**Background**

Survey firms photograph roofs, power lines and fields, often in light rain and far from a workshop. They want an eight-rotor camera drone that two people can take to the site in an ordinary car. We sell to them from a catalogue, about 100 craft a year. We are a small metal and plastics shop. We can't laminate carbon or glass, though we can buy such stock ready made.

**Goals**

- Take daylight and thermal pictures from a stabilised camera, which can look straight down while the craft tilts by up to 25 degrees.
- Hover for 25 minutes with its own camera.
- Carry a further 2 kg under the belly, beside the camera or in its place, and supply that load with 12 V.
- Stay level and land under control, with the 2 kg on board, after any one motor stops.
- Keep a trustworthy position when any one satellite receiver goes wrong.
- Let the crew change batteries and take the craft apart for transport without tools.

**Constraints**

- 1300 mm class, measured between opposite motor axes.
- At most 14 kg ready to fly, without the 2 kg load.
- Taken apart, no piece larger than 750 x 750 x 600 mm.
- It runs on the six-cell, 22.2 V lithium packs that buyers already charge.
- It survives a level landing at 1 m/s with the 2 kg load and no thrust, with nothing bent.
- At least 100 mm between the camera and flat ground when parked, wherever the camera points.
- The electronics bay is protected to IP54.

**Design reasoning**

**Where the eight rotors go**

I carry two masses through this design. The working figure is 10.6 kg ready to fly. Adding up the pieces with their wiring gives about 12.2 kg, because the frame will be largely metal, so I size at 14.2 kg with the load: 139 N.

Eight rotors can stand in four stacked pairs or on a flat octagon. With the same propellers, stacking halves the disc area and raises the ideal power by 1.4. Propellers 1.4 times larger win that back, but turn slower and need 1.4 times the torque from each motor. I choose the flat octagon. On a 1300 mm circle neighbouring axes are 497 mm apart, and a 467 mm folding propeller leaves 30 mm between the discs.

Each rotor should reach 30 N. The ideal power is 30^1.5 / √(2 × 1.225 × 0.171) = 254 W; at a figure of merit of 0.65 that is 390 W, or 0.62 N·m at 6,000 rpm. The chosen 320 rpm/V motor gives 0.72 N·m at peak, and its shaft runs in two ball bearings.

If one rotor stops, its two neighbours and the two rotors at right angles to it can give 30 N each, the opposite one 25 N and the last two 12.4 N each. Roll, pitch and yaw then balance at 170 N, against 139 N of weight.

Hover at 12.2 kg takes 15 N a rotor. With the same figure of merit and 85% motor efficiency that is about 1.3 kW in all. Two 16 Ah packs in parallel keep the buyers' 22.2 V and hold 710 Wh; 25 minutes uses 542 Wh, or 572 Wh with the electronics at their full 72 W. At full power the motors draw 8 × 25 = 200 A, so each pack has its own 120 A fuse.

**A frame inside a soft shell**

The body must keep rain out and have four hollow stubs for the arms. Two thermoformed halves would leave a seam to seal along every stub. Rotomoulding gives one closed PA6 shell from one mould, which suits 100 a year; the hatch is routed afterwards.

That shell can't carry the rotors. At a stub's neck, 47 mm outside with a 2 mm wall, damp nylon at 1 GPa has a bending stiffness of about 72 N·m². A bought carbon tube, 40 x 38 mm at 55 GPa, has 1,280. So four carbon spars stand inside the stubs, in cast A356 brackets at the corners of a folded pan of 1.5 mm 5052. Two rotors at 30 N bend a spar by 60 N × 433 mm = 26 N·m at its bracket, which is 22 MPa on 1,165 mm³.

The pan stands on aluminium spacers that pass through the belly, 1 mm clear of the uneven moulded wall, and the leg bolts clamp no nylon. The shell is bedded in elastic adhesive, because nylon swells.

The batteries lie on a routed phenolic tray above the electronics. Its rubber pads are centred only 9 mm inside the brackets' wings, which hold it up. At a landing's 58 m/s² the packs' 3.8 kg put 55 N on each pad: 0.5 N·m on a 40 mm strip is 19 MPa, against about 100 for the laminate, so 2 mm is enough.

**Arms that come off by hand**

Eight straight arms would need eight couplings. Four Y-arms need four, and each still packs into about 590 x 360 mm with its blades folded.

Each arm is an investment-cast A356 fork with a 1.8 mm wall, two bonded carbon tubes and two cast motor seats. A 3 mm pin backs up the bond at each end of each tube. The pods are ABS fairings and carry no thrust; at 800 bowls and 800 tops a year they are injection-moulded. Air enters round the motor and leaves through slots in an aluminium cover, which also cools the speed controller.

The coupling is a 36 mm spigot that slides 40 mm into a socket, both turned from 6061. A ring nut, M45 x 1.5, draws the flange home in about four and a half turns. If one rotor of a pair stops, the other twists the stem by 30 N × 249 mm = 7.5 N·m. A 5 mm pin in a tapered slot takes this as about 380 N, without play. The power and signal contacts sit inside, so no cable is left to plug in by hand.

**Landing, looking down and staying dry**

Each leg pair is one hoop of 14 x 1.5 mm 7075 tube, rolled before ageing and clamped under the belly, with no holes in it. I estimate 8 N/mm at each foot, still to be measured. At 14.2 kg and 1 m/s that gives 35 + √(35² + 8,000 × 3.55) = 207 N a foot, and I design for 220 N. The lever from clamp to skid is 249 mm: 54.8 N·m on 167 mm³ is 329 MPa, against about 500 MPa at yield. The ground bears on the skids' sleeves, centred 135 mm outside the legs' feet: 220 N there puts 29.7 N·m on the skid's 88 mm³, or 338 MPa in the same alloy.

The camera hangs on three direct-drive axes and four rubber dampers, each with a pin that catches the gimbal if the rubber tears. Pitch runs from 30 degrees up to 120 down, and roll 45 each way. The camera holds a zoom block and a thermal core side by side, and weighs about 0.2 kg. With its centre of mass an estimated 2.5 mm off the pitch axis, it asks for 5 mN·m of a motor rated at 50. Yaw arm and yoke are milled 6061 bars with the looms sunk in grooves.

The lid is a formed polycarbonate dome on an aluminium ring, which squeezes a soft gasket from 5 to 3.4 mm. A draw latch closes it, and two cords hold it open at 108 degrees, between the rear antennas.

Two satellite receivers that disagree can't show which one is wrong, so there are three, on printed masts.

**Cables, assembly and service**

Both battery pairs enter the pan through one window and are gripped by a split clamp. The distribution board has one outlet for each arm. Power and signal leads run through the brackets' windows and inside the spars to the couplings.

The pan goes in through the hatch, then the brackets; the spars are pushed in through the stubs. Legs, board, electronics, antennas, tray, lid and gimbal follow. The arms are built apart and plugged in, and the propellers go on last. To change a motor, the crew lowers the pod's cover on its slack leads, pulls the motor's plug and undoes four screws from below.

**Against the brief**

- 1300 mm class: met, with opposite motor axes 1300 mm apart.
- Mass, 14 kg: met on paper, at 10.6 kg as the working figure and 12.2 kg by the sum of pieces. To be weighed.
- Hover, 25 minutes: to be tested. With the 2 kg load I expect about 20.
- 2 kg load: met for strength, on four M4 nuts. At the landing's 4 × 207 / 14.2 = 58 m/s² each carries 29 N, only 21 mm from a leg bolt. Even if two nuts took it all, 58 N × 21 mm = 1.2 N·m on a 36 mm strip of the 3 mm laminate would be 23 MPa, a quarter of its strength. Beside the camera the load must also keep out of the gimbal's swing, which limits its shape. Its 12 V supply is met too. The gimbal fills one socket, so a load beside the camera has a second one, on the other side of the belly plate; the gimbal's 4.8 A leave it 3.2 of the regulator's 8 A, or 38 W.
- One motor stopped: missed where a short is the cause. After any other stop the thrust suffices, 170 N against 139; control is to be tested. With the load, the hardest-worked motors then need 0.62 × 139 / 170 = 0.51 N·m, above their rated 0.45, so the craft must land soon. The arms have no fuses of their own, so a fault in an arm's supply could stop two neighbouring rotors, which this sum doesn't cover. A short there could even blow both packs' fuses and stop all eight. Before any flight each rotor needs its own fused supply through the coupling, proved by a short on the bench. Still to be worked out are a second pair of power contacts within the spigot's 31 mm, and room for eight fuses at the distribution board.
- One bad satellite receiver: met by the layout for a wrong position, but missed for a short; the switching is to be tested. On a shared bus one faulty receiver could silence the other two, so each has a port of its own on the flight controller, with its own data and compass lines. Before release this needs a ground test with one receiver blocked. All three still share one 5 V supply from the flight controller, so a short in one could silence the others, and perhaps the controller too. Before any flight each receiver's 5 V lead needs a current limit of its own, proved by a short on the bench.
- Batteries and transport without tools: met, with one latch, straps, plugs and four ring nuts.
- Packed size: met; the body on its skids is the largest piece, at 650 x 642 x 498 mm of the 750 x 750 x 600 allowed.
- 22.2 V packs: missed for plain packs and met only for those with a fuse of their own, since the craft has none. After a short, a plain pack could burn: before any flight the craft needs a 120 A fuse in each plus lead, next to the battery plug. Its place is still to be worked out: behind the packs each plus lead runs straight for less than 40 mm between its bends, too little for a bolted fuse with its lugs.
- Landing at 1 m/s: to be tested. On paper a level landing gives 329 MPa in the legs and 338 in the skids; both rest on the estimated stiffness of the legs. A hard touch on one skid isn't covered.
- Daylight and thermal pictures: met by the two cameras; how steady they are is to be tested.
- Looking straight down at 25 degrees of tilt: met; that needs 115 degrees of pitch, and there are 120; a sideways tilt needs 25 of the 45 degrees of roll.
- Camera clearance, 100 mm: met, at 120 mm with the camera rolled 45 degrees and its corner lowest.
- IP54 bay: to be tested. The pods are open to rain and drain; their windings are coated and their controllers potted.

The model doesn't have the fuses and current limits named above yet: it still has one unfused supply to each arm, no fuses in the battery leads and one 5 V supply for all three satellite receivers.

One more doubt: I estimate that the arms have a twisting mode near 20 Hz. Rotor commands shouldn't drive it, but it needs a test on the first frame.

design.py (build123d, millimetres) builds the pieces and their assembly, and ends with product, the parts list, where each made piece names the folder of its shop programs. Its other words: bodies: what moves as one, the first standing still; joins: how the copies of a body hold; joints: a tree, each at 0 in the pose drawn; stops: copies that meet at the end of a range; cables: drawn only; order: each copy with the way it comes from, and how far; show: about six seconds of the product at work; comes_out: pulls right out; slings: cloth or cord fast to two bodies; in_place: wound, tied or threaded where it sits; yearly: how many are made in a year; spec: the ratings, loads, sizes and flows of such a product; aside: pushed off its place meanwhile; drives: what moves each axis; tools: tool points with their payload; balances: it walks, flies, swims or balances. Part 1 of 4:

FILE: design.py
"""Flat octocopter for survey work: a one-piece shell, four plug-in Y-arms, eight rotors and a three-axis camera gimbal."""

import math
from functools import cache

from build123d import *


UP = (Align.CENTER, Align.CENTER, Align.MIN)
DOWN = (Align.CENTER, Align.CENTER, Align.MAX)

# ---- Airframe. Heights count from the plane of the arms' axes; the nose points to -y.
ARM_Z = 375  # the arms' axes above the floor
MOTOR_CIRCLE = 1300
STUB_ANGLES = (45, 135, 225, 315)
WALL = 2
BOND = 0.1  # glue gap
TUBE_D, TUBE_BORE = 40, 38  # the carbon tube of spars and branches
TUBE_SEAT_D = TUBE_BORE - 2 * BOND
CAST_R = 1  # in the castings' inside corners
PLUG_GRIP = 0.04  # plugs are this much wider than their sockets

# Body
BODY_D = 356
RIM_Z = 50
BELLY_Z = -54
EQUATOR_R, SHOULDER_R, BELLY_R = 30, 120, 60  # the three arcs of the body's side
SHOULDER_FROM, BOWL_SLOPE = 18, 32  # degrees
STUB_D, NECK_D = 67, 47
STUB_ROOT, STUB_KNEE, STUB_NECK, STUB_END = 120, 235, 285, 310  # from the centre
STUB_KNEE_R, STUB_NECK_R, STUB_BLEND = 220, 60, 24
STUB_SEAT_D, STUB_SEAT_L = 43.5, 26
STUB_SCREW_X = 295
SLEEVE_SCREW_ANGLES = (45, 135, 225, 315)
HATCH_D, HATCH_BACK = 268, 126  # round, with a flat under the hinge

# Lid, hinge and latch
LID_R, LID_TOP, LID_EDGE_Z, LID_D = 198, 121, 51, 300
LID_T = 1.3
LID_CENTRE_Z = LID_TOP - LID_R
LID_NOTCH_W, LID_NOTCH_Y = 40, 143  # lets the hinge through
RING_T, RING_LAND = 3, 0.5
COAMING_W, COAMING_T, GASKET_W, GASKET_T = 7.5, 2, 5, 5
HINGE_Y, HINGE_REACH, HINGE_T, HINGE_PLAY = 164, 30, 5, 0.4  # the long reach swings the lid between the antennas
HINGE_W, HINGE_ARM_W, HINGE_SIDE_PLAY, HINGE_BRIDGE, HINGE_TAIL = 36, 18, 0.3, 6, 2.4
HINGE_PIN, HINGE_PIN_L, HINGE_EYE = 2.5, 30, 2.6
HINGE_BAR_W, HINGE_BAR_PLAY = 9, 0.5  # the arm ends in a crossbar, which is screwed under the lid's ring
HINGE_BODY_SCREWS, HINGE_LID_SCREWS = (27, 16), (30, HINGE_REACH - HINGE_BAR_W / 2)  # pitch, and how far before the pin
LID_OPEN = 110
STAY_D, STAY_KNOT_D, STAY_EAR_W = 2, 5.6, 14  # two cords take a push on the open lid off its hinge
STAY_X, STAY_TRAY_Y, STAY_LID_Y, STAY_FOLDS = 104, 10, -76, (-58, 56)  # where they are knotted, and where they fold in the shut bay
HINGE_Z = RIM_Z + (HINGE_T + HINGE_PLAY) / 2
RING_Z = RIM_Z + HINGE_T + HINGE_PLAY
LATCH_ANGLE, LATCH_FLAT = 28, 0.5  # where the latch sits on the shoulder, and how deep its flat is
LATCH_T, LATCH_W, LEVER_W, LEVER_L, LATCH_BASE_L = 1, 22, 15, 32, 28
LATCH_PIVOT_Z, LATCH_RIVET, LEVER_TOP = 7, 3, 12.5
LATCH_HOLES, LATCH_STUD = (-9, -23), 8  # two M3 studs
BAIL_WIRE, BAIL_L, BAIL_PIVOT = 2.5, 27, (-6, 5)
KEEPER_L, KEEPER_HOOK, KEEPER_HOLE_X, KEEPER_PITCH = 17, 11, 13, 12
SEAL_WASHER = (3.2, 7, 0.5)  # nylon, under the nuts of hinge, latch and keeper

ARM_D, ARM_START, FORK_X = TUBE_D, 334, 437
ARM_FLAT = 0.4  # crown left between the rounded sides
FORK_BLEND, CROTCH_BLEND, POD_BLEND = 45, 8, 4
FORK_ARM, TUBE_LAP, STEM_BORE, BRANCH_BORE = 38, 18, 36, 35  # the tubes begin this far from the fork point
FORK_WALL, FORK_LAND = 1.8, 2  # the core follows the skin, up to this far from the root's seat and the tubes' shoulders
LAP_STOCK = 0.6  # the tubes' spigots and their shoulders are machined
LAP_PIN, LAP_PIN_HOLE, LAP_RIB_R = (3, 5), 3.2, 5  # a flush pin under each lap, in a rib of the spigot, backs up the bond
ARM_SEAT_D, ARM_SEAT_L = 37, 32
ARM_SCREW_X = 350
DRAIN_X, DRAIN_D = 425, 2.5  # under the fork, for rain that gets in by the pods
POD_D, POD_TOP, POD_BOTTOM, POD_MOUTH = 88, 31, -26, 74
POD_FLANK_R, POD_CORNER_R = 107, 9
POD_NECK_D, POD_NECK_X, BRANCH_END = 42.4, -52, -34  # from the motor's axis; the neck is bonded over the tube
POD_WALL, POD_LAP = 1.5, 1.5  # bowl and top are moulded apart and lapped at the tube's axis
POD_OPENING, POD_BOSS = 56, (6, 9)  # the cover's four bosses stand on the edge of the floor's opening
POD_GATE_X, POD_GATE_POCKET = 29.5, (6, 0.8)  # the gate's vestige lies in this pocket, clear of the cover that hides it
SEAT_T, SEAT_W, SEAT_WALL, SEAT_EYE, SEAT_FLANGE_D = 3, 29, 2, 11, 42
SEAT_PAD_X, SEAT_PAD_T, SEAT_CORNER_R, SEAT_STOCK = -16, 0.5, 5, 0.6  # the motor's face is machined
SEAT_CABLE_WAY, SEAT_AIR_WAY = (22, 14), (10, 18)
COVER_D, COVER_T, COVER_VENTS = 66, 1.5, ((16.5, 32), (24.5, 24))  # the vents' distance from the middle, and their length
COVER_VENT_W = 6
ESC_SIZE, MOTOR_PLUG, MOTOR_PLUG_X = (48, 24, 11), (13, 12, 6), -7

# Coupling, along its axis from the stub's end
PILOT_D, PILOT_L, PILOT_PLAY = 36, 40, 0.08  # H8/f7 once anodising has taken 0.02 of the play
LAND_D, LAND_FROM = 37, 4.5  # the wider mouth lets the O-ring pass the key slot uncut
COLLAR_THREAD, COLLAR_PITCH, COLLAR_TURNS = 45, 1.5, 4.5
THREAD_ALLOWANCE = 0.1  # each thread is cut this far off its basic size, and is 6H or 6g once anodised
SOCKET_BACK, SOCKET_SHOULDER, SOCKET_STEP, SOCKET_FACE = -60, -34, -22, 14  # the spar is bonded on the tail behind the shoulder
SOCKET_BACK_D, SOCKET_TAIL_BORE = 42, 35
SOCKET_FLOOR, SOCKET_FLOOR_BORE, INSERT_SCREW_CIRCLE = -30, 20, 25  # the socket's insert stands on this floor, and comes out by the mouth
SOCKET_RELIEF, SOCKET_RELIEF_D, BRAKE_RING_BORE = (2, 5), 42.9, 42.5  # an O-ring in the thread's relief brakes the collar
FLANGE_D, FLANGE_T, SPIGOT_BORE, SPIGOT_TAIL = 43, 4, 30, 30
SPIGOT_RECESS_D, SPIGOT_BAND = 33, 8  # behind the flange's face the bore is wider, but for a band that holds the screws' threads
INSERT_SEAT_D, INSERT_L, INSERT_RECESS = 31, 12, 7  # the spigot shrouds its pins
BREATHER_D = 2  # lets the air that the spigot drives before it into the bay
GROOVE_Z, GROOVE_W, GROOVE_D, CORD = -1, 2.1, 33.6, 1.5
KEY_D, KEY_L, KEY_Z, KEY_SLOT_L = 5, 6, 8, 9  # the key is in its slot before the contacts meet
KEY_TAPER, KEY_GRIP, KEY_FLARE = 7, 0.01, 1  # the collar draws the key tight between the slot's tapered flanks
COLLAR_D, COLLAR_FROM, COLLAR_TO = 50, 1, 23
COLLAR_THREAD_FROM, COLLAR_FREE_D, COLLAR_LIP_D = 7.5, 45.5, 41
FLUTES, FLUTE_D, FLUTE_DEPTH, FLUTE_L = 20, 6, 0.8, 17
LEAD_IN = 0.5
SPIGOT_NOSE = SOCKET_FACE - PILOT_L
FLANGE_BACK = SOCKET_FACE + FLANGE_T
SPIGOT_SHOULDER = ARM_START - STUB_END
SPIGOT_END = SPIGOT_SHOULDER + SPIGOT_TAIL
SPIGOT_SCREW_Z = ARM_SCREW_X - STUB_END
PLUG_FACE = SPIGOT_NOSE + INSERT_RECESS
PLUG_BACK = PLUG_FACE + INSERT_L
INSERT_FACE, INSERT_BACK = PLUG_FACE - 0.5, SOCKET_SHOULDER - 2
CONTACT_PITCH, CONTACT_D, CONTACT_L = 13, 5.5, 6
SIGNAL_X, SIGNAL_PITCH, SIGNAL_PIN_D = -7.5, 2.5, 1

# Motor and propeller, from the motor's mounting face
MOTOR_D, MOTOR_BASE_D, MOTOR_BASE_T, MOTOR_H = 60, 50, 4, 32
BELL_TOP, CAP_TOP = 26, 30
MOTOR_HOLES, STATOR_D, STATOR_TUBE = 25, 52, 17
MOTOR_BEARING = (6, 13, 5)  # 686ZZ
MOTOR_BEARING_Z = (1.5, 19)
PROP_D, PROP_PITCH, PROP_HOLES, PROP_PILOT = 467, 168, 12, 4
PIVOT_R, HUB_W, HUB_PLATE, HUB_GAP, BLADE_ROOT_T = 20, 15, 3, 4, 3.9
HUB_BLOCK_L = 21
BLADE_PAD = (30, 9)  # the root runs this far out over the blade, and narrows to this width
CAP_HOLES = (22.6, 2, 1.5)  # four small holes round the motor's boss: circle, diameter and depth
BLADE = [(31, 6, 12), (44, 7, 24), (58, 8, 37), (100, 9, 35), (150, 8, 29), (200, 6, 22), (227, 4, 18), (PROP_D / 2, 0, 12)]  # radius, leading edge, chord
BLADE_FOLD = 90
PROP_ANGLES = (44, 44, 31, 162, 139, 170, 2, 56)
MOTOR_Z = 10  # above the arm's axis

SPAR_START = 127  # from the centre
LEG_SPACER = (4.3, 8, 3)  # through the belly: the pan stands clear of the shell's uneven inside, and no bolt clamps nylon
PAN_T, PAN_HALF, PAN_CORNER, PAN_WALL_L, PAN_LIP = 1.5, 84, 100, 96, 15  # its bends have an inside radius of one thickness
LIP_SCREW_X, LIP_SCREW_YS = 92, (28, 42)
PAN_WINDOW, PAN_WINDOW_Z, PAN_GROMMET_HOLE = (35, 12, 3), -26.5, 18  # the window behind passes a battery plug
COAX_GROMMET, COAX_HOLES, COAX_Z = (6, 4, 9, 1.5), ((270, 0), (90, 34)), -28  # hole, bore and flange; wall and place for each receiver aerial's lead
ROOT_W, ROOT_WALL, ROOT_L, ROOT_CORE_D = 44, 2, 40, 39  # the bracket's width, and its sleeve for the spar
ROOT_FOOT_X, ROOT_WEB_X, ROOT_DECK, ROOT_PLATE_T = 84, 98, (97, 106), 3
ROOT_KNEE, ROOT_GUSSET_X, ROOT_WING_Y = (122, -44), 114, 22
ROOT_FLANGE, ROOT_WINDOW = (9.5, 5), (29, 24)  # width and height of each
FOOT_STUD_AT, FOOT_STUD_L, TRAY_SCREW_AT = (91, 11), 10, (106, 16.5)
CLINCH_HOLE, CLINCH_BODY, CLINCH_SHANK = {3: 4.2, 4: 5.4}, {3: (6.3, 1.5), 4: (7.9, 2)}, 0.9  # clinch nuts M3 and M4
FLOOR_Z = BELLY_Z + LEG_SPACER[2]
BAY_Z = FLOOR_Z + PAN_T

PLATE_T, INSIDE_R = 2, 1.6
NUT_HOLE, NUT_BODY, NUT_SHANK = {3: 4.2, 4: 6.4}, {3: (5.6, 1.5), 4: (8.7, 2)}, 1.5  # broaching nuts M3 and M4
TRAY_D, TRAY_Z, TRAY_CORNER = 250, -12, 112  # cut back at the four brackets
BATTERY_SIZE, STRAP_W, STRAP_T, STRAP_Y = (77, 193, 66), 20, 1.5, 45
BATTERY_PAD = (2, 160, 50)  # foam between the packs
TRAY_PAD, TRAY_PAD_PITCH = (40, 30, 2), (90, 152)  # rubber keeps the packs from sliding
BATTERY_LEAD_D, BATTERY_LEAD_PITCH, BATTERY_LEAD_DROP = 5.5, 11, 13  # 10 AWG, under the tray
BATTERY_LEAD_XS = ((-4, -12), (4, 12))  # plus and minus of each pack, side by side from the clamp to the board
CORD_GRIP_W, CORD_GRIP_Y, CORD_GRIP_NOSE, CORD_GRIP_BAR_H = 44, (86, 98), 2, 10  # a split clamp under the pan's rear lip; its nose lines the window
CORD_GRIP_SCREW_PITCH, CORD_GRIP_BITE, CORD_GRIP_PLAY = 36, 0.3, 0.3  # two ribs press this far into each lead's insulation
BATTERY_LEAD_Z = TRAY_Z - BATTERY_LEAD_DROP
BATTERY_Z = TRAY_Z + PLATE_T + TRAY_PAD[2]
BATTERY_X = (BATTERY_SIZE[0] + BATTERY_PAD[0]) / 2
STRAP_X = BATTERY_X + (BATTERY_SIZE[0] + STRAP_T) / 2
STRAP_STEP = 15  # further slots suit narrower packs
LIP_Z = TRAY_Z - ROOT_PLATE_T

# Avionics in the lower bay: sizes and places
BOARD_D, BOARD_T, BOARD_Y, BOARD_POST_L, BOARD_HOLE_R = 72, 1.6, 40, 6, 30
BOARD_HOLE_ANGLES = (40, 140, 255, 285)
OUTLET_R, OUTLET_ANGLES, XT60_PITCH = 26.5, (5, 175, 215, 325), 7.2  # XT60PW sockets
BATTERY_PADS = [((plus, 13), (minus, 24)) for plus, minus in BATTERY_LEAD_XS]  # plus and minus of each pack; the plus leads share a slot
LEAD_HOLE, XT60_HOLE, PAYLOAD_LEAD_HOLE = 3.6, 2.7, 1.6
AUX_PADS, PAYLOAD_PADS = ((-2.5, 0), (2.5, 0)), ((17, -1), (17, -6))
AUTOPILOT_SIZE, AUTOPILOT_AT = (39, 58, 17), (-24, -30)
LINK_SIZE, LINK_AT = (48, 68, 21), (22, -34)
POWER_SIZE, WALL_UNIT_Z = (40, 26, 11), -33  # the power module and the payload's regulator are cooled by the pan's side walls
RECEIVER_SIZE, RECEIVER_X = (28, 20, 9), 24  # on the front wall
STRIP_SIZE, STRIP_R = (28, 8, 1), 147  # its two aerials lie in the nylon bowl, before and behind the packs
LAMP_SIZE, LAMP_AT = (27, 27, 8), (0, 62)
PAD_T = 3
GROMMET_AT, GROMMET_HOLE, GROMMET_FREE_D, CABLE_HOLE = (-60, 15), 12, 13.5, 10
GROMMET_WAYS, GROMMET_WAY_R = {3.5: 330, 3: 210, 2: 90}, 2.8  # a tight way for each cable: its diameter and angle
VENT_AT, VENT_HOLE, VENT_D, VENT_T = (64, 0), 8, 16, 0.3  # the barometer's air, sheltered by the belly plate
BOARD_Z = BAY_Z + BOARD_POST_L

LEG_D, LEG_WALL, LEG_BEND_R, LEG_BEND, LEG_TILT = 14, 1.5, 220, 75, 8.5
LEG_Y, LEG_CLAMP_X, LEG_BOLT_PITCH = 42, 56, 24  # each left leg runs on into the right one under the belly, and has no holes
LEG_WASHER = (4.3, 9, 0.8)  # ISO 7089 M4
BLOCK_SIZE, BLOCK_R, BLOCK_GAP = (20, 34, 20), 1, 0.8  # a clamp of two like halves
BELLY_PLATE_D, BELLY_PLATE_T = 176, 3
PAYLOAD_HOLES = (80, 136)  # four free M4 nuts
PAYLOAD_SOCKET_AT, PAYLOAD_THREAD, PAYLOAD_SOCKET_L, PAYLOAD_FLANGE, PAYLOAD_NUT = (-60, -12), 12, 14, (16, 2), (14, 2.5)  # M12 x 1
LOAD_SOCKET_AT = (60, -12)  # a second socket, for a load beside the camera: the gimbal fills the first
PAYLOAD_PLUG, PAYLOAD_NOSE = (14, 14, 14), (8, 7)  # its diameter, height and reach to the side; its nose
SKID_X, SKID_L, SKID_D, SKID_WALL = 315, 640, 12, 1
SLEEVE_D, SLEEVE_L = 20, 196
SLEEVE_BORE = 11  # stretched over the skid
TEE_W, TEE_L, TEE_H, TEE_R, TEE_BLEND = 18, 34, 28, 8, 4
TEE_FLOOR = 12  # the leg ends this far from the skid's axis
SKID_Z = SLEEVE_D / 2
LEG_Z = BELLY_Z - BLOCK_SIZE[2] / 2
PLATE_Z = BELLY_Z - BLOCK_SIZE[2] - BELLY_PLATE_T

# Antennas
MAST_X, MAST_ARMS = 218, (0, 1, 2)
MAST_D, FOOT_D, FOOT_TOP = 29, 31, 44
MAST_WALL, MAST_SPIGOT_D, MAST_SPIGOT_L = 2, 26, 6
HEAD_D, HEAD_Z, SKIRT_H, HEAD_TOP, HEAD_CORNER_R = 80, 100, 10, 123, 7
HEAD_WALL, HEAD_SCREW_Z = 1.6, 104
GNSS_D, GNSS_H = 60, 13
BAND_X, BAND_W, BAND_T, SADDLE_T, SADDLE_SPAN = 212, 12, 0.4, 2, 52
MAST_HOLE_X, MAST_HOLE_D, MAST_WAY_D = 224, 8, 5  # the foot's nipple stands in this hole
AERIAL_X, AERIAL_D, AERIAL_L = 266, 18, 72
AERIAL_FOOT_D, AERIAL_FOOT_H = 20, 16
AERIAL_FOOT_BORE, AERIAL_FOOT_T, AERIAL_HOLE = 13, 3, 8  # the foot holds the jack outside the shell, and comes off with it
AERIAL_SCREW_X, AERIAL_SCREW_ANGLE, AERIAL_BOSS = 255, 30, (11, 4)
RIVET_NUT_HOLE, RIVET_NUT_HEAD, RIVET_NUT_L, RIVET_NUT_THREAD = 5, (8, 0.8), 8.2, 3.7  # blind rivet nut M3
SMA_D, SMA_PITCH, SMA_HOLE, SMA_HEX, SMA_NUT, SMA_L = 6.35, 0.706, 6.6, 8, 2, 8  # 1/4-36 UNS
SMA_MOUTH = (4.6, 1.9)  # where the plug's nose seats
SMA_FLANGE_T, SMA_FERRULE = 2.5, (4, 9)  # a straight bulkhead jack with a hexagon flange, crimped on its lead

# Gimbal, from the point where its roll and pitch axes cross
GIMBAL_Y, GIMBAL_Z = -46, -192
YAW_BACK = 22  # the yaw axis goes through the centre of mass of what it turns
DAMPER_PITCH, DAMPER_H, DAMPER_D, DAMPER_NECK, DAMPER_HEAD, DAMPER_TAIL = 52, 13, 15, 8, 12, 15
DAMPER_BORE, DAMPER_HEAD_T = 5, 2.5
SAFETY_PIN, SAFETY_WASHER, SAFETY_PLAY = (3, 10, 1), (10, 0.4), 3.5  # a pin through each damper catches the hanger if the rubber tears
SPACER_L, MOUNT_SIDE, MOUNT_HOLES = 4, 68, 52
GIMBAL_BOX, GIMBAL_BOX_FOOT = (36, 36, 8), 2
GM_D, GM_L, GM_STATOR_L = 28, 26, 10
GM_HOLES, GM_THREAD_L, GM_LEAD_HOLE = 18, 4.5, 6
BEAM_W, BEAM_T, BAR_CROWN = 20, 8, 0.1  # yaw arm and yoke are aluminium bars of this width; their ends are round but for this crown
YOKE_BACK, YOKE_T, BAR_CORNER_R = 46, 6, 6.5
LOOM_GROOVE, LOOM_CUTTER_D = (3.8, 3.2), 16  # the looms lie sunk in the yaw arm and the yoke, in grooves that run out on this diameter
LOOM_BUSH_BORE = 4  # a soft bush lines the hole where they turn into each groove
ROLL_RANGE, PITCH_RANGE = 45, (-120, 30)  # the camera goes 30 degrees past straight down, and so holds it while the craft tilts
FINGER_T, PEG_D, PEG_R = 3, 5, 16  # the yoke meets a finger on the yaw arm, and two pegs on the camera meet the yoke
CAMERA_LEFT, CAMERA_SEAM, CAMERA_RIGHT, CAMERA_FRONT, CAMERA_BACK, CAMERA_H = -27, 7, 49, -31, 33, 46  # off centre, to balance the pitch motor
CAMERA_R, CAMERA_WAIST_R, CAMERA_WALL, CAMERA_GAP = 9, 4, 2, 2
CAMERA_SCREWS = ((24, 0), (-18, 17), (-18, -17))
ZOOM_X, ZOOM_SIZE, ZOOM_WINDOW = -9, (26, 45, 26), (20, 28)
THERMAL_X, THERMAL_SIZE, THERMAL_WINDOW = 27, (26, 42, 26), 24
MODULE_SCREW_Y = (-5, 7)
IDLER, IDLER_SEAT_D = (3, 10, 4), 10.1  # bearing 623, bonded once its screw is tight
IDLER_INSERT, IDLER_INSERT_DEPTH = (3, 4, 6), 7  # heat-set insert M3
MOUNT_Y, MOUNT_Z = GIMBAL_Y + YAW_BACK, PLATE_Z - SPACER_L - PLATE_T
HANGER_Z = MOUNT_Z - DAMPER_H - PLATE_T
YAW_FACE = HANGER_Z - GM_L - GIMBAL_Z  # the yaw motor's output face above the crossing
ROLL_FACE = YOKE_BACK + YOKE_T + GM_L  # the roll motor's mounting face behind it
PITCH_FACE = CAMERA_LEFT - GM_L  # the pitch motor's mounting face beside it
IDLER_FACE = CAMERA_RIGHT + CAMERA_GAP

CLEAR = {2: 2.4, 2.5: 2.9, 3: 3.4, 4: 4.3}  # clearance holes for screws
PITCH = {2: 0.4, 2.5: 0.45, 3: 0.5, 4: 0.7}


# ---- Places worked out from the sizes
def polar(r, angle):
    return Vector(r, 0).rotate(Axis.Z, angle)


def facing(at, way, x_dir=None):
    """A place whose z axis points that way."""
    return Location(Plane(Vector(at), x_dir=x_dir, z_dir=Vector(way)))


def round_z(z, r, angles):
    """Places on a cylinder about z that look outward."""
    return [facing(polar(r, a) + (0, 0, z), polar(1, a)) for a in angles]


def ring_of(d, start=45):
    return [polar(d / 2, start + 90 * k) for k in range(4)]


MOTOR_AT = polar(MOTOR_CIRCLE / 2, 22.5)
BRANCH_L = (MOTOR_AT - (FORK_X, 0)).length
BRANCH_ANGLE = math.degrees(math.atan2(MOTOR_AT.Y, MOTOR_AT.X - FORK_X))
POD_PLACES = [Location((MOTOR_AT.X, side * MOTOR_AT.Y), side * BRANCH_ANGLE) for side in (-1, 1)]
FORK_ENDS = [facing(polar(FORK_ARM, side * BRANCH_ANGLE) + (FORK_X, 0), polar(1, side * BRANCH_ANGLE), (0, 0, 1)) for side in (-1, 1)]
BRANCH_TUBE_L = BRANCH_L - FORK_ARM + BRANCH_END
SPAR_L = STUB_END + SOCKET_SHOULDER - SPAR_START
COUPLING = facing((STUB_END, 0, 0), (1, 0, 0), (0, 0, 1))  # its x points up
ARM_SCREW_R = (ARM_D - ARM_FLAT) / 2 + ARM_FLAT / math.sqrt(2)
STUB_SCREWS = [COUPLING * p for p in round_z(STUB_SCREW_X - STUB_END, NECK_D / 2, SLEEVE_SCREW_ANGLES)]
ARM_SCREWS = [COUPLING * p for p in round_z(SPIGOT_SCREW_Z, ARM_SCREW_R, SLEEVE_SCREW_ANGLES)]

EQUATOR_CENTRE = Vector(BODY_D / 2 - EQUATOR_R, 0)
SHOULDER_CENTRE = EQUATOR_CENTRE - polar(SHOULDER_R - EQUATOR_R, SHOULDER_FROM)
STUB_TAPER = math.degrees(math.atan2((STUB_D - NECK_D) / 2, STUB_NECK - STUB_KNEE))
BOWL_TOP = EQUATOR_CENTRE + polar(EQUATOR_R - WALL, BOWL_SLOPE - 90)  # inside
STRIP = Pos(STRIP_R, 0, BOWL_TOP.Y - (BOWL_TOP.X - STRIP_R) * math.tan(math.radians(BOWL_SLOPE))) * Rot(0, -BOWL_SLOPE, 0) * Pos(0, 0, BOND / 3)


def on_nose(point, angle):
    """A place in the plane of symmetry in front: z looks outward at that angle above level, x up the slope."""
    out = polar(1, angle)
    return facing((0, -point.X, point.Y), (0, -out.X, out.Y), (0, out.Y, out.X))


def under_stub(x, angle=0):
    """A place on the stub's taper that looks outward, that far round from its lowest line."""
    return Rot(angle, 0, 0) * Pos(x, 0, (x - STUB_KNEE) * math.tan(math.radians(STUB_TAPER)) - STUB_D / 2) * Rot(0, -STUB_TAPER, 0) * Rot(180, 0, 0)


AERIAL = under_stub(AERIAL_X)
AERIAL_SCREWS = [under_stub(AERIAL_SCREW_X, side * AERIAL_SCREW_ANGLE) for side in (-1, 1)]
JACK = AERIAL * Pos(0, 0, AERIAL_FOOT_H)
LATCH_FLAT_AT = SHOULDER_CENTRE + polar(SHOULDER_R - LATCH_FLAT, LATCH_ANGLE)
LATCH_AT = LATCH_FLAT_AT - polar(sum(LATCH_HOLES) / 2, LATCH_ANGLE + 90)
LATCH = on_nose(LATCH_AT, LATCH_ANGLE)
# The keeper stands on the lid where the shut bail reaches its hook.
BAIL_AT = LATCH_AT + polar(BAIL_PIVOT[0], LATCH_ANGLE + 90) + polar(BAIL_PIVOT[1], LATCH_ANGLE) - (0, LID_CENTRE_Z)
HOOK_AT = Vector(LID_R + BAIL_PIVOT[1], BAIL_WIRE / 2 - KEEPER_HOLE_X)
KEEPER_ANGLE = math.degrees(math.atan2(BAIL_AT.Y, BAIL_AT.X) - math.atan2(HOOK_AT.Y, HOOK_AT.X) + math.acos((BAIL_AT.length**2 + HOOK_AT.length**2 - BAIL_L**2) / (2 * BAIL_AT.length * HOOK_AT.length)))
KEEPER = on_nose(polar(LID_R, KEEPER_ANGLE) + (0, LID_CENTRE_Z), KEEPER_ANGLE) * Pos(-KEEPER_HOLE_X, 0, 0)
BAIL_LINE = HOOK_AT.rotate(Axis.Z, KEEPER_ANGLE) - BAIL_AT
BAIL = LATCH * Pos(BAIL_PIVOT[0], 0, BAIL_PIVOT[1]) * Rot(0, math.degrees(math.atan2(BAIL_LINE.Y, BAIL_LINE.X)) - LATCH_ANGLE - 90, 0)
LATCH_SCREWS = [LATCH * Pos(x, 0, 0) for x in LATCH_HOLES]
KEEPER_SCREWS = [KEEPER * Pos(KEEPER_HOLE_X, side * KEEPER_PITCH / 2, 0) for side in (-1, 1)]
HINGE_BODY_HOLES, HINGE_LID_HOLES = ([(side * pitch / 2, HINGE_Y - before) for side in (-1, 1)] for pitch, before in (HINGE_BODY_SCREWS, HINGE_LID_SCREWS))

LEG_PLACES = [Pos(0, side * LEG_Y, LEG_Z) * Rot(side * LEG_TILT, 0, 0) for side in (1, -1)]
CLAMP_PLACES = [Pos(sx * LEG_CLAMP_X, sy * LEG_Y, LEG_Z) for sx in (1, -1) for sy in (1, -1)]
LEG_BOLT_HOLES = [(clamp.position.X, clamp.position.Y + side * LEG_BOLT_PITCH / 2) for clamp in CLAMP_PLACES for side in (-1, 1)]
LEG_DROP = (ARM_Z + LEG_Z - SKID_Z) / math.cos(math.radians(LEG_TILT))
LEG_SHIN = (LEG_DROP - LEG_BEND_R * (1 - math.cos(math.radians(LEG_BEND)))) / math.sin(math.radians(LEG_BEND))  # from the bend to the skid's axis
LEG_STRAIGHT = SKID_X - LEG_BEND_R * math.sin(math.radians(LEG_BEND)) - LEG_SHIN * math.cos(math.radians(LEG_BEND))  # from the middle to the bend
TEE_SKEW = math.degrees(math.asin(math.sin(math.radians(LEG_BEND)) * math.sin(math.radians(LEG_TILT))))
PAYLOAD_NUTS = [p.position for p in GridLocations(*PAYLOAD_HOLES, 2, 2)]


def at_corners(points):
    """A bracket's points, in all four corners of the pan."""
    return [p.rotate(Axis.Z, a) for a in STUB_ANGLES for p in points]


def on_lip(x, y, side):
    """A point of the lip on that side of a bracket, seen from the bracket: x is out from the centre, y along the lip."""
    return Vector(x, -side * y).rotate(Axis.Z, side * 45)


WING_HOLES = [on_lip(LIP_SCREW_X, y, side) for side in (-1, 1) for y in LIP_SCREW_YS]
FOOT_HOLES, TRAY_TAPS = ([Vector(x, side * y) for side in (-1, 1)] for x, y in (FOOT_STUD_AT, TRAY_SCREW_AT))
TRAY_SCREWS = [p for p in at_corners(TRAY_TAPS) if abs(p.X) > STRAP_X]  # those beside the packs
BOARD_HOLES = [polar(BOARD_HOLE_R, a) for a in BOARD_HOLE_ANGLES]
MOUNT_SCREWS = ring_of(MOUNT_HOLES, 0)
DAMPER_HOLES = ring_of(DAMPER_PITCH * math.sqrt(2))


def turned(outline):
    """A solid of revolution about z from its outline of (radius, z)."""
    with BuildPart() as part:
        with BuildSketch(Plane.XZ):
            Polygon(*outline, align=None)
        revolve()
    return part.part


# ---- Body and lid
def body_section(wall):
    """Half the section of the round body, that far under its skin."""
    low, high = (EQUATOR_CENTRE + polar(EQUATOR_R - wall, a) for a in (BOWL_SLOPE - 90, SHOULDER_FROM))
    top = SHOULDER_CENTRE + polar(SHOULDER_R - wall, math.degrees(math.asin((RIM_Z - wall - SHOULDER_CENTRE.Y) / (SHOULDER_R - wall))))
    foot = Vector(low.X - (low.Y - BELLY_Z - wall) / math.tan(math.radians(BOWL_SLOPE)), BELLY_Z + wall)
    with BuildSketch() as section:
        with BuildLine():
            Polyline(top, (0, top.Y), (0, foot.Y), foot, low)
            RadiusArc(low, high, wall - EQUATOR_R)
            RadiusArc(high, top, wall - SHOULDER_R)
        make_face()
        fillet(section.vertices().sort_by_distance(foot)[0], BELLY_R - wall)
    return section.sketch


def stub_form(wall):
    shift = wall * math.tan(math.radians(STUB_TAPER / 2))
    knee, neck = (STUB_KNEE - shift, STUB_D / 2 - wall), (STUB_NECK - shift, NECK_D / 2 - wall)
    with BuildPart() as stub:
        with BuildSketch() as side:
            Polygon((STUB_ROOT, 0), (STUB_END - wall, 0), (STUB_END - wall, neck[1]), neck, knee, (STUB_ROOT, knee[1]), align=None)
            fillet(side.vertices().sort_by_distance(knee)[0], STUB_KNEE_R - wall)
            fillet(side.vertices().sort_by_distance(neck)[0], STUB_NECK_R + wall)
        revolve(axis=Axis.X)
    return stub.part


@cache
def body_form(wall):
    """The closed moulding, that far under its skin."""
    section, stub = body_section(wall), stub_form(wall)
    with BuildPart() as body:
        with BuildSketch(Plane.XZ):
            add(section)
        revolve()
        with Locations(*[Rot(0, 0, a) for a in STUB_ANGLES]):
            add(stub)
        fillet(body.edges(Select.NEW), STUB_BLEND + wall)
        with Locations(on_nose(LATCH_FLAT_AT - polar(wall, LATCH_ANGLE), LATCH_ANGLE)):
            Box(50, 50, 5, align=UP, mode=Mode.SUBTRACT)  # flat under the latch
    return body.part


def hatch(grow=0):
    with BuildSketch() as opening:
        Circle(HATCH_D / 2 + grow)
        with Locations((0, HATCH_BACK + grow)):
            Rectangle(HATCH_D, HATCH_D, align=(Align.CENTER, Align.MIN), mode=Mode.SUBTRACT)
        fillet(opening.vertices().group_by(Axis.Y)[-1], 20 + grow)
    return opening.sketch


def body_holes():
    """Place on the skin, diameter and depth of each hole that is drilled in the body."""
    stubs = [Rot(0, 0, a) for a in STUB_ANGLES]
    return [
        *[(stub * COUPLING, STUB_SEAT_D, STUB_SEAT_L) for stub in stubs],
        *[(stub * screw, CLEAR[3], 2 * WALL) for stub in stubs for screw in STUB_SCREWS],
        *[(stubs[k] * Pos(MAST_HOLE_X, 0, STUB_D / 2), MAST_HOLE_D, 3 * WALL) for k in MAST_ARMS],
        (stubs[0] * AERIAL, AERIAL_HOLE, 2 * WALL),
        *[(stubs[0] * screw, RIVET_NUT_HOLE, 2 * WALL) for screw in AERIAL_SCREWS],
        *[(screw, CLEAR[3], 2 * WALL) for screw in LATCH_SCREWS],
        *[(Pos(x, y, RIM_Z), CLEAR[3], 2 * WALL) for x, y in HINGE_BODY_HOLES],
        *[(facing((x, y, BELLY_Z), (0, 0, -1)), LEG_SPACER[1] + 2 * BOND, 2 * WALL) for x, y in LEG_BOLT_HOLES],
        *[(facing((*at, BELLY_Z), (0, 0, -1)), d, 2 * WALL) for at, d in ((GROMMET_AT, GROMMET_HOLE), (VENT_AT, VENT_HOLE))],
    ]


def drills(holes):
    return [place * Pos(0, 0, -depth) * Solid.make_cylinder(d / 2, depth + 1) for place, d, depth in holes]


def make_body():
    skin, room, opening = body_form(0), body_form(WALL), hatch()
    with BuildPart() as body:
        add(skin)
        add(room, mode=Mode.SUBTRACT)
        with BuildSketch(Plane.XY.offset(RIM_Z)):
            add(opening)
        extrude(amount=-2 * WALL, mode=Mode.SUBTRACT)
        add(drills(body_holes()), mode=Mode.SUBTRACT)
    return body.part


def lid_notch():
    with BuildSketch() as notch:
        with Locations((0, LID_NOTCH_Y)):
            RectangleRounded(LID_NOTCH_W, 16, 3.5, align=(Align.CENTER, Align.MIN))
    return notch.sketch


def lid_holes():
    return [(screw, CLEAR[3], 2 * LID_T) for screw in KEEPER_SCREWS]


def make_lid():
    notch = lid_notch()
    with BuildPart() as lid:
        with BuildSketch(Plane.XZ):
            with Locations((0, LID_CENTRE_Z)):
                Circle(LID_R)
                Circle(LID_R - LID_T, mode=Mode.SUBTRACT)
            with Locations((0, LID_EDGE_Z)):
                Rectangle(LID_D / 2, LID_R, align=Align.MIN, mode=Mode.INTERSECT)
        revolve()
        extrude(notch, LID_TOP, mode=Mode.SUBTRACT)
        add(drills(lid_holes()), mode=Mode.SUBTRACT)
    return lid.part


RING_R = round(math.sqrt((LID_R - LID_T - BOND / 2) ** 2 - (RING_Z + RING_LAND - LID_CENTRE_Z) ** 2), 1)
RING_BEVEL = RING_T - RING_LAND
STAY_HOLES = [Vector(side * STAY_X, STAY_LID_Y) for side in (-1, 1)]


def ring_opening():
    """The hatch, less two ears for the stays."""
    plain = hatch()
    with BuildSketch() as opening:
        add(plain)
        for at in STAY_HOLES:
            SlotCenterPoint(at * 1.2, at, STAY_EAR_W, mode=Mode.SUBTRACT)
        fillet([v for v in opening.vertices() if v.Y < 0 and abs(Vector(v).length - HATCH_D / 2) < 1e-3 and abs(abs(v.X) - STAY_X) < STAY_EAR_W], 3)
    return opening.sketch


def make_lid_ring():
    """Holds the dome's edge flat, and takes the hinge's pull."""
    opening = ring_opening()
    blank = turned([(0, 0), (RING_R, 0), (RING_R, RING_LAND), (RING_R - RING_BEVEL, RING_T), (0, RING_T)])
    with BuildPart() as ring:
        add(blank)
        extrude(opening, RING_T, mode=Mode.SUBTRACT)
        with Locations(*STAY_HOLES):
            Hole(CLEAR[2.5] / 2)
        with Locations(*HINGE_LID_HOLES):
            Hole(3 / 2)
    return ring.part


def make_stay():
    """Folded beside the battery under the shut lid; it comes taut just before the hinge's own stop."""
    low, high, rise = TRAY_Z - 2, RING_Z + RING_T + 2.4, 13
    front, back = STAY_FOLDS
    z = [TRAY_Z + 8 + rise * k for k in range(3)]
    with BuildPart() as stay:
        with BuildLine(Plane.YZ) as path:
            FilletPolyline((STAY_TRAY_Y, low), (STAY_TRAY_Y, z[0]), (front, z[0]), (front, z[1]), (back, z[1]), (back, z[2]), (STAY_LID_Y, z[2]), (STAY_LID_Y, high), radius=5)
        with BuildSketch(Plane((0, STAY_TRAY_Y, low))):
            Circle(STAY_D / 2)
        sweep(path=path.wire())
        with Locations((0, STAY_TRAY_Y, low), (0, STAY_LID_Y, high)):
            Sphere(STAY_KNOT_D / 2)
    return stay.part


def hatch_band(inset, thickness):
    outer, inner = hatch(COAMING_W - inset), hatch(inset)
    with BuildPart() as band:
        with BuildSketch():
            add(outer)
            add(inner, mode=Mode.SUBTRACT)
        extrude(amount=thickness)
    return band.part


def make_coaming():
    """Stiffens the hatch's edge and keeps water out of it."""
    return hatch_band(0, COAMING_T)


def make_gasket():
    """At its free height: the shut lid squeezes it by a third, with 45 N in all."""
    return hatch_band((COAMING_W - GASKET_W) / 2, GASKET_T)


# The open hinge arm leans on the edge of the fork's bridge, this far behind the pin.
HINGE_STOP = (RING_Z - HINGE_Z - (RIM_Z + HINGE_T - HINGE_Z) * math.cos(math.radians(LID_OPEN))) / math.sin(math.radians(LID_OPEN))
HINGE_BORE = facing((HINGE_W / 2, HINGE_Y, HINGE_Z - RIM_Z), (1, 0, 0))
HINGE_ARM_BORE = facing((HINGE_ARM_W / 2, HINGE_Y, HINGE_Z - RIM_Z - HINGE_PLAY), (1, 0, 0))
HINGE_ARM_SINKS = [facing((x, y, 0), (0, 0, -1)) for x, y in HINGE_LID_HOLES]
COUNTERSINK = 6.8  # ISO 10642 M3


def make_hinge_fork():
    prong = HINGE_REACH - HINGE_BAR_W - HINGE_BAR_PLAY
    with BuildPart() as fork:
        with BuildSketch():
            with Locations((0, HINGE_Y - prong)):
                RectangleRounded(HINGE_W, prong + HINGE_STOP + HINGE_BRIDGE, 1, align=(Align.CENTER, Align.MIN))
                Rectangle(HINGE_ARM_W + 2 * HINGE_SIDE_PLAY, prong + HINGE_STOP, align=(Align.CENTER, Align.MIN), mode=Mode.SUBTRACT)
        extrude(amount=HINGE_T)
        with Locations(*[(x, y, HINGE_T) for x, y in HINGE_BODY_HOLES]):
            CounterSinkHole(CLEAR[3] / 2, COUNTERSINK / 2, counter_sink_angle=90)
        add(drills([(HINGE_BORE, HINGE_PIN, HINGE_W + 1)]), mode=Mode.SUBTRACT)
    return fork.part


def make_hinge_arm():
    """Its two countersunk screws centre the lid, and face the crew when it is open."""
    pitch, before = HINGE_LID_SCREWS
    with BuildPart() as arm:
        with BuildSketch() as plan:
            with Locations((0, HINGE_Y - before)):
                SlotCenterToCenter(pitch, HINGE_BAR_W)
                Rectangle(HINGE_ARM_W, before + HINGE_TAIL, align=(Align.CENTER, Align.MIN))
            fillet([v for v in plan.vertices() if abs(abs(v.X) - HINGE_ARM_W / 2) < 1e-3 and v.Y < HINGE_Y], HINGE_BAR_PLAY)
        extrude(amount=HINGE_T)
        with Locations(*HINGE_ARM_SINKS):
            CounterSinkHole(CLEAR[3] / 2, COUNTERSINK / 2, counter_sink_angle=90)
        add(drills([(HINGE_ARM_BORE, HINGE_EYE, HINGE_ARM_W + 1)]), mode=Mode.SUBTRACT)
    return arm.part


def make_latch_base():
    wide, ear = LEVER_W - 2 * LATCH_T - 0.3, 4.2
    with BuildPart() as base:
        with Locations(((ear - LATCH_BASE_L) / 2, 0, 0)):
            Box(LATCH_BASE_L + ear, wide, LATCH_T, align=UP)
        fillet(base.edges().filter_by(Axis.Z).group_by(Axis.X)[0], 4)
        with BuildSketch(Plane.XZ):  # two ears carry the lever's rivet
            with Locations((0, LATCH_PIVOT_Z)):
                Circle(ear)
            Rectangle(2 * ear, LATCH_PIVOT_Z, align=(Align.CENTER, Align.MIN))
        extrude(amount=wide / 2, both=True)
        with Locations((0, 0, LATCH_T)):
            Box(3 * ear, wide - 2 * LATCH_T, 20, align=UP, mode=Mode.SUBTRACT)
        with Locations(*[(x, 0) for x in LATCH_HOLES]):
            Cylinder(3 / 2, LATCH_STUD, align=DOWN)
        with Locations((sum(LATCH_HOLES) / 2, 0)):
            Box(LATCH_T, wide / 2, LEVER_TOP - LATCH_T, align=UP)  # the shut lever rests on this tab, past centre
        with Locations((0, 0, LATCH_PIVOT_Z)):
            Cylinder(LATCH_RIVET / 2, LEVER_W + 1, rotation=(90, 0, 0))
        with Locations(*[(0, side * (LEVER_W / 2 + 0.4), LATCH_PIVOT_Z) for side in (-1, 1)]):
            Cylinder(2.4, 0.6, rotation=(90, 0, 0))
    return base.part


def make_latch_lever():
    top, knee = LEVER_TOP, -0.72 * LEVER_L
    with BuildPart() as lever:
        with BuildSketch(Plane.XZ):  # the flanges, deep at the pivots
            for at, r in (((0, LATCH_PIVOT_Z), top - LATCH_PIVOT_Z), (BAIL_PIVOT, BAIL_WIRE / 2 + LATCH_T), ((knee, top - LATCH_T), LATCH_T)):
                with Locations(at):
                    Circle(r)
            make_hull()
        extrude(amount=LEVER_W / 2, both=True)
        with Locations((0, 0, top - LATCH_T)):
            Box(3 * LEVER_L, LEVER_W - 2 * LATCH_T, 20, align=DOWN, mode=Mode.SUBTRACT)
        with Locations((10, 0, top)):
            Box(20, LEVER_W - 2 * LATCH_T, 4 * LATCH_T, mode=Mode.SUBTRACT)
        with BuildSketch(Plane.XZ):  # the finger tab
            Polygon((knee + 1, top - LATCH_T), (knee + 1, top), (6 - LEVER_L, top), (-LEVER_L, top + 2 * LATCH_T), (-LEVER_L, top + LATCH_T), (6 - LEVER_L, top - LATCH_T), align=None)
        extrude(amount=LEVER_W / 2, both=True)
        fillet(lever.edges().filter_by(Axis.Z).group_by(Axis.X)[0], 3)
        for (x, z), d in (((0, LATCH_PIVOT_Z), LATCH_RIVET), (BAIL_PIVOT, BAIL_WIRE)):
            with Locations((x, 0, z)):
                Cylinder(d / 2 + 0.05, 2 * LEVER_W, rotation=(90, 0, 0), mode=Mode.SUBTRACT)
    return lever.part


def make_latch_bail():
    y, back = (LATCH_W - BAIL_WIRE) / 2, -BAIL_WIRE / 2 - 0.5
    with BuildPart() as bail:
        with BuildLine():
            path = FilletPolyline((back, -y), (BAIL_L, -y), (BAIL_L, y), (back, y), radius=3.5)
        with BuildSketch(Plane((back, -y, 0), z_dir=(1, 0, 0))):
            Circle(BAIL_WIRE / 2)
        sweep(path=path)
        with Locations(*[facing((0, side * y, 0), (0, -side, 0)) for side in (-1, 1)]):  # the ends turn in through the lever
            Cylinder(BAIL_WIRE / 2 - 0.02, y - LEVER_W / 2 + LATCH_T, align=UP)
    return bail.part


def make_keeper():
    top = BAIL_PIVOT[1] + BAIL_WIRE / 2
    with BuildPart() as keeper:
        with BuildSketch() as plate:  # it narrows to the hook
            side = [(0, KEEPER_HOOK / 2), (KEEPER_HOLE_X - 2, LATCH_W / 2), (KEEPER_L, LATCH_W / 2)]
            Polygon(*[(x, -y) for x, y in side], *side[::-1], align=None)
            fillet([v for v in plate.vertices() if v.X > 0], 3)
        extrude(amount=LATCH_T)
        with BuildSketch(Plane.XZ):  # the hook leans over the bail
            Polygon((1, 0), (1, LATCH_T), (0, LATCH_T), (0, top), (1.4, top + 1.4), (0.7, top + 2.1), (-LATCH_T, top + 0.4), (-LATCH_T, 0.6), (-0.4, 0), align=None)
        extrude(amount=KEEPER_HOOK / 2, both=True)
        with Locations(*[(KEEPER_HOLE_X, side * KEEPER_PITCH / 2) for side in (-1, 1)]):
            Hole(CLEAR[3] / 2)
    return keeper.part


# ---- Y-arm and what the pods hold
def pod_form(wall):
    with BuildPart() as pod:
        with BuildSketch(Plane.XZ) as side:
            with Locations((POD_D / 2 - POD_FLANK_R, 0)):
                Circle(POD_FLANK_R - wall)
            with Locations((0, POD_BOTTOM + wall)):
                Rectangle(POD_D, POD_TOP - POD_BOTTOM - 2 * wall, align=Align.MIN, mode=Mode.INTERSECT)
            fillet(side.vertices().group_by(Axis.Y)[0].sort_by(Axis.X)[-1], POD_CORNER_R - wall)
        revolve()
    return pod.part

LAP_PIN_AT = round_z(TUBE_LAP / 2, TUBE_SEAT_D / 2, [180])[0]  # from a spigot's shoulder, where x points up


def lap_spigot(stock):
    """For a branch tube, on its shoulder at z = 0; that much stock lies on both."""
    r, shoulder = TUBE_SEAT_D / 2, TUBE_D / 2 - BOND
    finished = [(r, 0), (r, TUBE_LAP - LEAD_IN), (r - LEAD_IN, TUBE_LAP)]
    as_cast = [(shoulder, 0), (shoulder, stock), (r + stock, stock), (r + stock, TUBE_LAP)]
    return turned([(0, 0), *(as_cast if stock else finished), (0, TUBE_LAP)])


def lap_core(back, beyond):
    """The spigot's bore, less the pin's rib, from that far behind its shoulder to that far past its end."""
    with BuildPart() as core:
        with Locations((0, 0, -back)):
            Cylinder(BRANCH_BORE / 2, back + TUBE_LAP + beyond, align=UP)
        with Locations((LAP_PIN[1] - TUBE_D / 2 - LAP_RIB_R, 0)):
            Cylinder(LAP_RIB_R, TUBE_LAP + beyond, align=UP, mode=Mode.SUBTRACT)
        if not back:
            fillet(core.edges().filter_by(lambda e: e.center().Z < TUBE_LAP and (e.center().Z < 1e-3 or e.center().X < 0)), CAST_R / 2)
    return core.part


@cache
def fork_body(wall, start, reach):
    """Stem and fork, that far under their skin: from that x, which counts from the craft's centre, to that far along each branch."""
    d = ARM_D - 2 * wall
    with BuildPart() as fork:
        with BuildSketch() as plan:
            with Locations((FORK_X, 0)):
                Rectangle(FORK_X - start, d, align=(Align.MAX, Align.CENTER))
                for side in (1, -1):
                    Rectangle(reach, d, rotation=side * BRANCH_ANGLE, align=(Align.MIN, Align.CENTER))
            fillet([v for v in plan.vertices().sort_by_distance((FORK_X, 0, 0))[:3] if abs(v.Y) > 1], FORK_BLEND + wall)
            fillet([v for v in plan.vertices() if abs(v.Y) < 1e-3], CROTCH_BLEND + wall)
        extrude(amount=d / 2, both=True)
        ends = lambda e: e.geom_type == GeomType.LINE and abs(e.length - d) < 1e-4
        fillet([e for e in fork.edges().filter_by(Plane.XY) if not ends(e)], (d - ARM_FLAT) / 2)
    return fork.part


ARM_ROOT = facing((ARM_START, 0, 0), (-1, 0, 0))


def fork_cores(beyond=1):
    """The room inside the fork's even wall, and the bores of its root and of both spigots, which reach that far past its ends."""
    room = fork_body(FORK_WALL, ARM_START + ARM_SEAT_L + FORK_LAND, FORK_ARM - FORK_LAND)
    depth = ARM_SEAT_L + 2 * FORK_LAND
    root = ARM_ROOT * Pos(0, 0, -depth) * Solid.make_cylinder(STEM_BORE / 2, depth + beyond)
    return [room, root, *(end * lap_core(2 * FORK_LAND, beyond) for end in FORK_ENDS)]


@cache
def fork_form(stock):
    """The outside of the stem and the fork, with a spigot for each tube."""
    skin, spigot = fork_body(0, ARM_START, FORK_ARM), lap_spigot(stock)
    with BuildPart() as fork:
        add(skin)
        with Locations(*FORK_ENDS):
            add(spigot)
    return fork.part


def arm_holes():
    """Place on the skin, diameter and depth of each hole that is drilled in the fork."""
    drain = facing((DRAIN_X, 0, -ARM_D / 2), (0, 0, -1))
    return [(drain, DRAIN_D, 4), *[(screw, CLEAR[3], 4) for screw in ARM_SCREWS]]


@cache
def make_arm():
    form, cores = fork_form(0), fork_cores()
    with BuildPart() as arm:
        add(form)
        for core in cores:
            add(core, mode=Mode.SUBTRACT)
        with Locations(ARM_ROOT):
            Cylinder(ARM_SEAT_D / 2, ARM_SEAT_L, align=DOWN, mode=Mode.SUBTRACT)  # seat for the coupling's spigot
        add(drills(arm_holes() + [(end * LAP_PIN_AT, *LAP_PIN) for end in FORK_ENDS]), mode=Mode.SUBTRACT)
    return arm.part


def make_carbon_tube(length):
    return make_ring(TUBE_BORE, TUBE_D, length)


def make_branch():
    plain = make_carbon_tube(BRANCH_TUBE_L)
    with BuildPart() as branch:
        add(plain)
        add(drills([(round_z(z, TUBE_D / 2, [180])[0], LAP_PIN_HOLE, TUBE_D - TUBE_BORE) for z in (TUBE_LAP / 2, BRANCH_TUBE_L - TUBE_LAP / 2)]), mode=Mode.SUBTRACT)
    return branch.part


TUBE_END = facing((BRANCH_END, 0, 0), (-1, 0, 0), (0, 0, 1))  # in the pod; z runs back along the branch


def pod_bore(d):
    return TUBE_END * Solid.make_cylinder(d / 2, POD_D)


@cache
def pod_shell():
    """Only a fairing: the motor stands on its seat. Air comes in round the motor and leaves by the cover."""
    skin, room = pod_form(0), pod_form(POD_WALL)
    with BuildPart() as pod:
        add(skin)
        with Locations(TUBE_END):
            Cylinder(POD_NECK_D / 2, BRANCH_END - POD_NECK_X, align=UP)
        fillet(pod.edges(Select.NEW), POD_BLEND)
        add([room, pod_bore(TUBE_D + 2 * BOND)], mode=Mode.SUBTRACT)
        for d, z in ((POD_MOUTH, POD_TOP), (POD_OPENING, POD_BOTTOM)):
            with Locations((0, 0, z)):
                Cylinder(d / 2, 4 * POD_WALL, mode=Mode.SUBTRACT)
    return pod.part


@cache
def make_pod_bowl():
    shell, (boss, high), (pocket, deep) = pod_shell(), POD_BOSS, POD_GATE_POCKET
    with BuildPart() as bowl:
        add(shell)
        split(bisect_by=Plane.XY, keep=Keep.BOTTOM)
        with BuildSketch():  # the lap
            Circle((POD_D - POD_WALL - BOND) / 2)
            Circle(POD_D / 2 - POD_WALL, mode=Mode.SUBTRACT)
            Rectangle(POD_D, TUBE_D + 2, align=(Align.MAX, Align.CENTER), mode=Mode.SUBTRACT)
        extrude(amount=POD_LAP)
        with Locations(*[p + (0, 0, POD_BOTTOM) for p in ring_of(POD_OPENING)]):
            Cone(boss / 2, boss / 2 - 0.2, high, align=UP)
            Cone(2.3 / 2, 2.5 / 2, high, align=UP, mode=Mode.SUBTRACT)  # for a 2.9 tapping screw
        with Locations((POD_GATE_X, 0, POD_BOTTOM + deep)):  # a pad over the gate's pocket keeps the wall even
            Cone(pocket / 2 + POD_WALL, pocket / 2, POD_WALL, align=UP)
            Cone(pocket / 2, pocket / 2 - deep / 2, deep, align=DOWN, mode=Mode.SUBTRACT)
    return bowl.part


@cache
def make_pod_top():
    shell = pod_shell()
    with BuildPart() as top:
        add(shell)
        split(bisect_by=Plane.XY)
        Cylinder((POD_D - POD_WALL) / 2, POD_LAP + BOND, align=UP, mode=Mode.SUBTRACT)
    return top.part


SEAT_ROOT, SEAT_UNDER = BRANCH_END + SEAT_WALL, MOTOR_Z - SEAT_T
SEAT_HOLES = [(Pos(p.X, p.Y, MOTOR_Z), CLEAR[3], SEAT_T + 1) for p in ring_of(MOTOR_HOLES)]


def seat_casting(stock, lap_stock):
    """A shelf on two cheeks, on a spigot that is bonded into the branch; that much stock lies on the motor's face, and on the spigot."""
    spigot, core = lap_spigot(lap_stock), lap_core(0, 1)
    with BuildPart() as seat:
        with Locations(TUBE_END * Pos(0, 0, -SEAT_WALL)):
            Cylinder(SEAT_FLANGE_D / 2, SEAT_WALL + lap_stock, align=UP)
        add(TUBE_END * spigot)
        add(TUBE_END * core, mode=Mode.SUBTRACT)
        with BuildSketch(Plane.YZ.offset(BRANCH_END)):
            with Locations((0, -SEAT_CABLE_WAY[1] / 4)):
                SlotOverall(*SEAT_CABLE_WAY)
        extrude(amount=SEAT_WALL, mode=Mode.SUBTRACT)
        with BuildSketch(Plane.XY.offset(SEAT_UNDER)) as shelf:
            with Locations((SEAT_ROOT, 0)):
                Rectangle(SEAT_W / 2 - SEAT_ROOT, SEAT_W, align=(Align.MIN, Align.CENTER))
            fillet(shelf.vertices().group_by(Axis.X)[-1], SEAT_CORNER_R)
            Circle(SEAT_EYE / 2, mode=Mode.SUBTRACT)
            with Locations((SEAT_PAD_X, 0)):
                RectangleRounded(*SEAT_AIR_WAY, 3, align=(Align.MAX, Align.CENTER), mode=Mode.SUBTRACT)
        extrude(amount=SEAT_T + stock)
        with Locations((SEAT_ROOT, 0, MOTOR_Z - SEAT_PAD_T)):
            Box(SEAT_PAD_X - SEAT_ROOT, SEAT_W, SEAT_T, align=(Align.MIN, Align.CENTER, Align.MIN), mode=Mode.SUBTRACT)
        with BuildSketch(*[Plane.XZ.offset(side * (SEAT_W - SEAT_WALL) / 2) for side in (-1, 1)]):
            Polygon((SEAT_ROOT, SEAT_UNDER), (SEAT_ROOT, -SEAT_W / 2 + 1), (0, SEAT_UNDER - 2), (0, SEAT_UNDER), align=None)
        extrude(amount=SEAT_WALL / 2, both=True)
        long = [e for e in seat.edges().filter_by(GeomType.LINE) if e.length > SEAT_W / 2 and BRANCH_END < e.center().X < 0]
        fillet([e for e in long if abs(e.center().X - SEAT_ROOT) < 1e-3 or abs(e.center().Z - SEAT_UNDER) < 1e-3], CAST_R)
    return seat.part


def make_motor_seat():
    casting = seat_casting(0, 0)
    with BuildPart() as seat:
        add(casting)
        add(drills([*SEAT_HOLES, (TUBE_END * LAP_PIN_AT, *LAP_PIN)]), mode=Mode.SUBTRACT)
    return seat.part


def make_pod_cover():
    """Carries and cools the speed controller; the pod's air and rain leave by its slots."""
    with BuildPart() as cover:
        with BuildSketch():
            Circle(COVER_D / 2)
            for y, length in COVER_VENTS:
                with Locations((0, -y), (0, y)):
                    SlotOverall(length, COVER_VENT_W, mode=Mode.SUBTRACT)
        extrude(amount=COVER_T)
        with Locations(*ring_of(POD_OPENING)):
            Hole(CLEAR[3] / 2)
    return cover.part


MOTOR_PLUG_AT = Pos(MOTOR_PLUG_X, ESC_SIZE[1] / 2, ESC_SIZE[2] / 2)


def make_speed_controller():
    case = make_box_unit(ESC_SIZE)
    with BuildPart() as unit:
        add(case)
        with Locations(MOTOR_PLUG_AT):
            Box(MOTOR_PLUG[0] - PLUG_GRIP, MOTOR_PLUG[1], MOTOR_PLUG[2] - PLUG_GRIP, mode=Mode.SUBTRACT)  # socket for the motor's plug
    return unit.part


def make_motor_plug():
    with BuildPart() as plug:
        Box(*MOTOR_PLUG)
        chamfer(plug.edges().filter_by(Axis.Y).group_by(Axis.X)[0], 1.5)
    return plug.part


def make_box_unit(size, corner=2):
    """A bought electronic unit in its case, on z = 0."""
    with BuildPart() as unit:
        Box(*size, align=UP)
        fillet(unit.edges().filter_by(Axis.Z), corner)
        chamfer(unit.edges().group_by(Axis.Z)[-1], 0.6)
    return unit.part


def make_pad(length, width, thickness):
    with BuildPart() as pad:
        Box(length, width, thickness, align=UP)
    return pad.part


def make_motor_base():
    bore, outside, wide = MOTOR_BEARING
    with BuildPart() as base:
        with BuildSketch():
            Circle(MOTOR_BASE_D / 2)
            with PolarLocations(MOTOR_BASE_D / 2 - 7, 4, 45):
                SlotOverall(16, 7, rotation=90, mode=Mode.SUBTRACT)  # air for the windings
        extrude(amount=MOTOR_BASE_T)
        Cylinder(STATOR_TUBE / 2, MOTOR_BEARING_Z[1] + wide, align=UP)
        Hole(outside / 2 - 1)
        with Locations((0, 0, MOTOR_BEARING_Z[0] + wide)):
            Cylinder(outside / 2, 2 * wide, align=DOWN, mode=Mode.SUBTRACT)
        with Locations((0, 0, MOTOR_BEARING_Z[1])):
            Cylinder(outside / 2, wide, align=UP, mode=Mode.SUBTRACT)
        with Locations(*ring_of(MOTOR_HOLES, 0)):
            Hole(3 / 2)
    return base.part


def make_motor_stator():
    """Twelve wound teeth on their laminated hub."""
    with BuildPart() as stator:
        with BuildSketch(Plane.XY.offset(10)):
            Circle(STATOR_D / 2)
            with PolarLocations(STATOR_D / 2, 12, 15):
                Rectangle(22, 1.6, mode=Mode.SUBTRACT)
        extrude(amount=10)
        with BuildSketch(Plane.XY.offset(6.5)):
            with PolarLocations(STATOR_D / 2 - 6.5, 12):
                Rectangle(9, 6)
        extrude(amount=17)
        Hole(STATOR_TUBE / 2)
    return stator.part


def make_motor_bearing():
    bore, outside, wide = MOTOR_BEARING
    with BuildPart() as bearing:
        Cylinder(outside / 2, wide, align=UP)
        Hole(bore / 2 + 0.02)
    return bearing.part


def make_motor_bell():
    """The steel ring with its fourteen magnets."""
    with BuildPart() as bell:
        with BuildSketch(Plane.XY.offset(MOTOR_BASE_T + 0.5)):
            Circle(MOTOR_D / 2)
            Circle(MOTOR_D / 2 - 1.5, mode=Mode.SUBTRACT)
        extrude(amount=BELL_TOP - MOTOR_BASE_T - 0.5)
        with BuildSketch(Plane.XY.offset(9)):
            with PolarLocations(STATOR_D / 2 + 1.5, 14):
                Rectangle(2.4, 9)
        extrude(amount=12)
    return bell.part
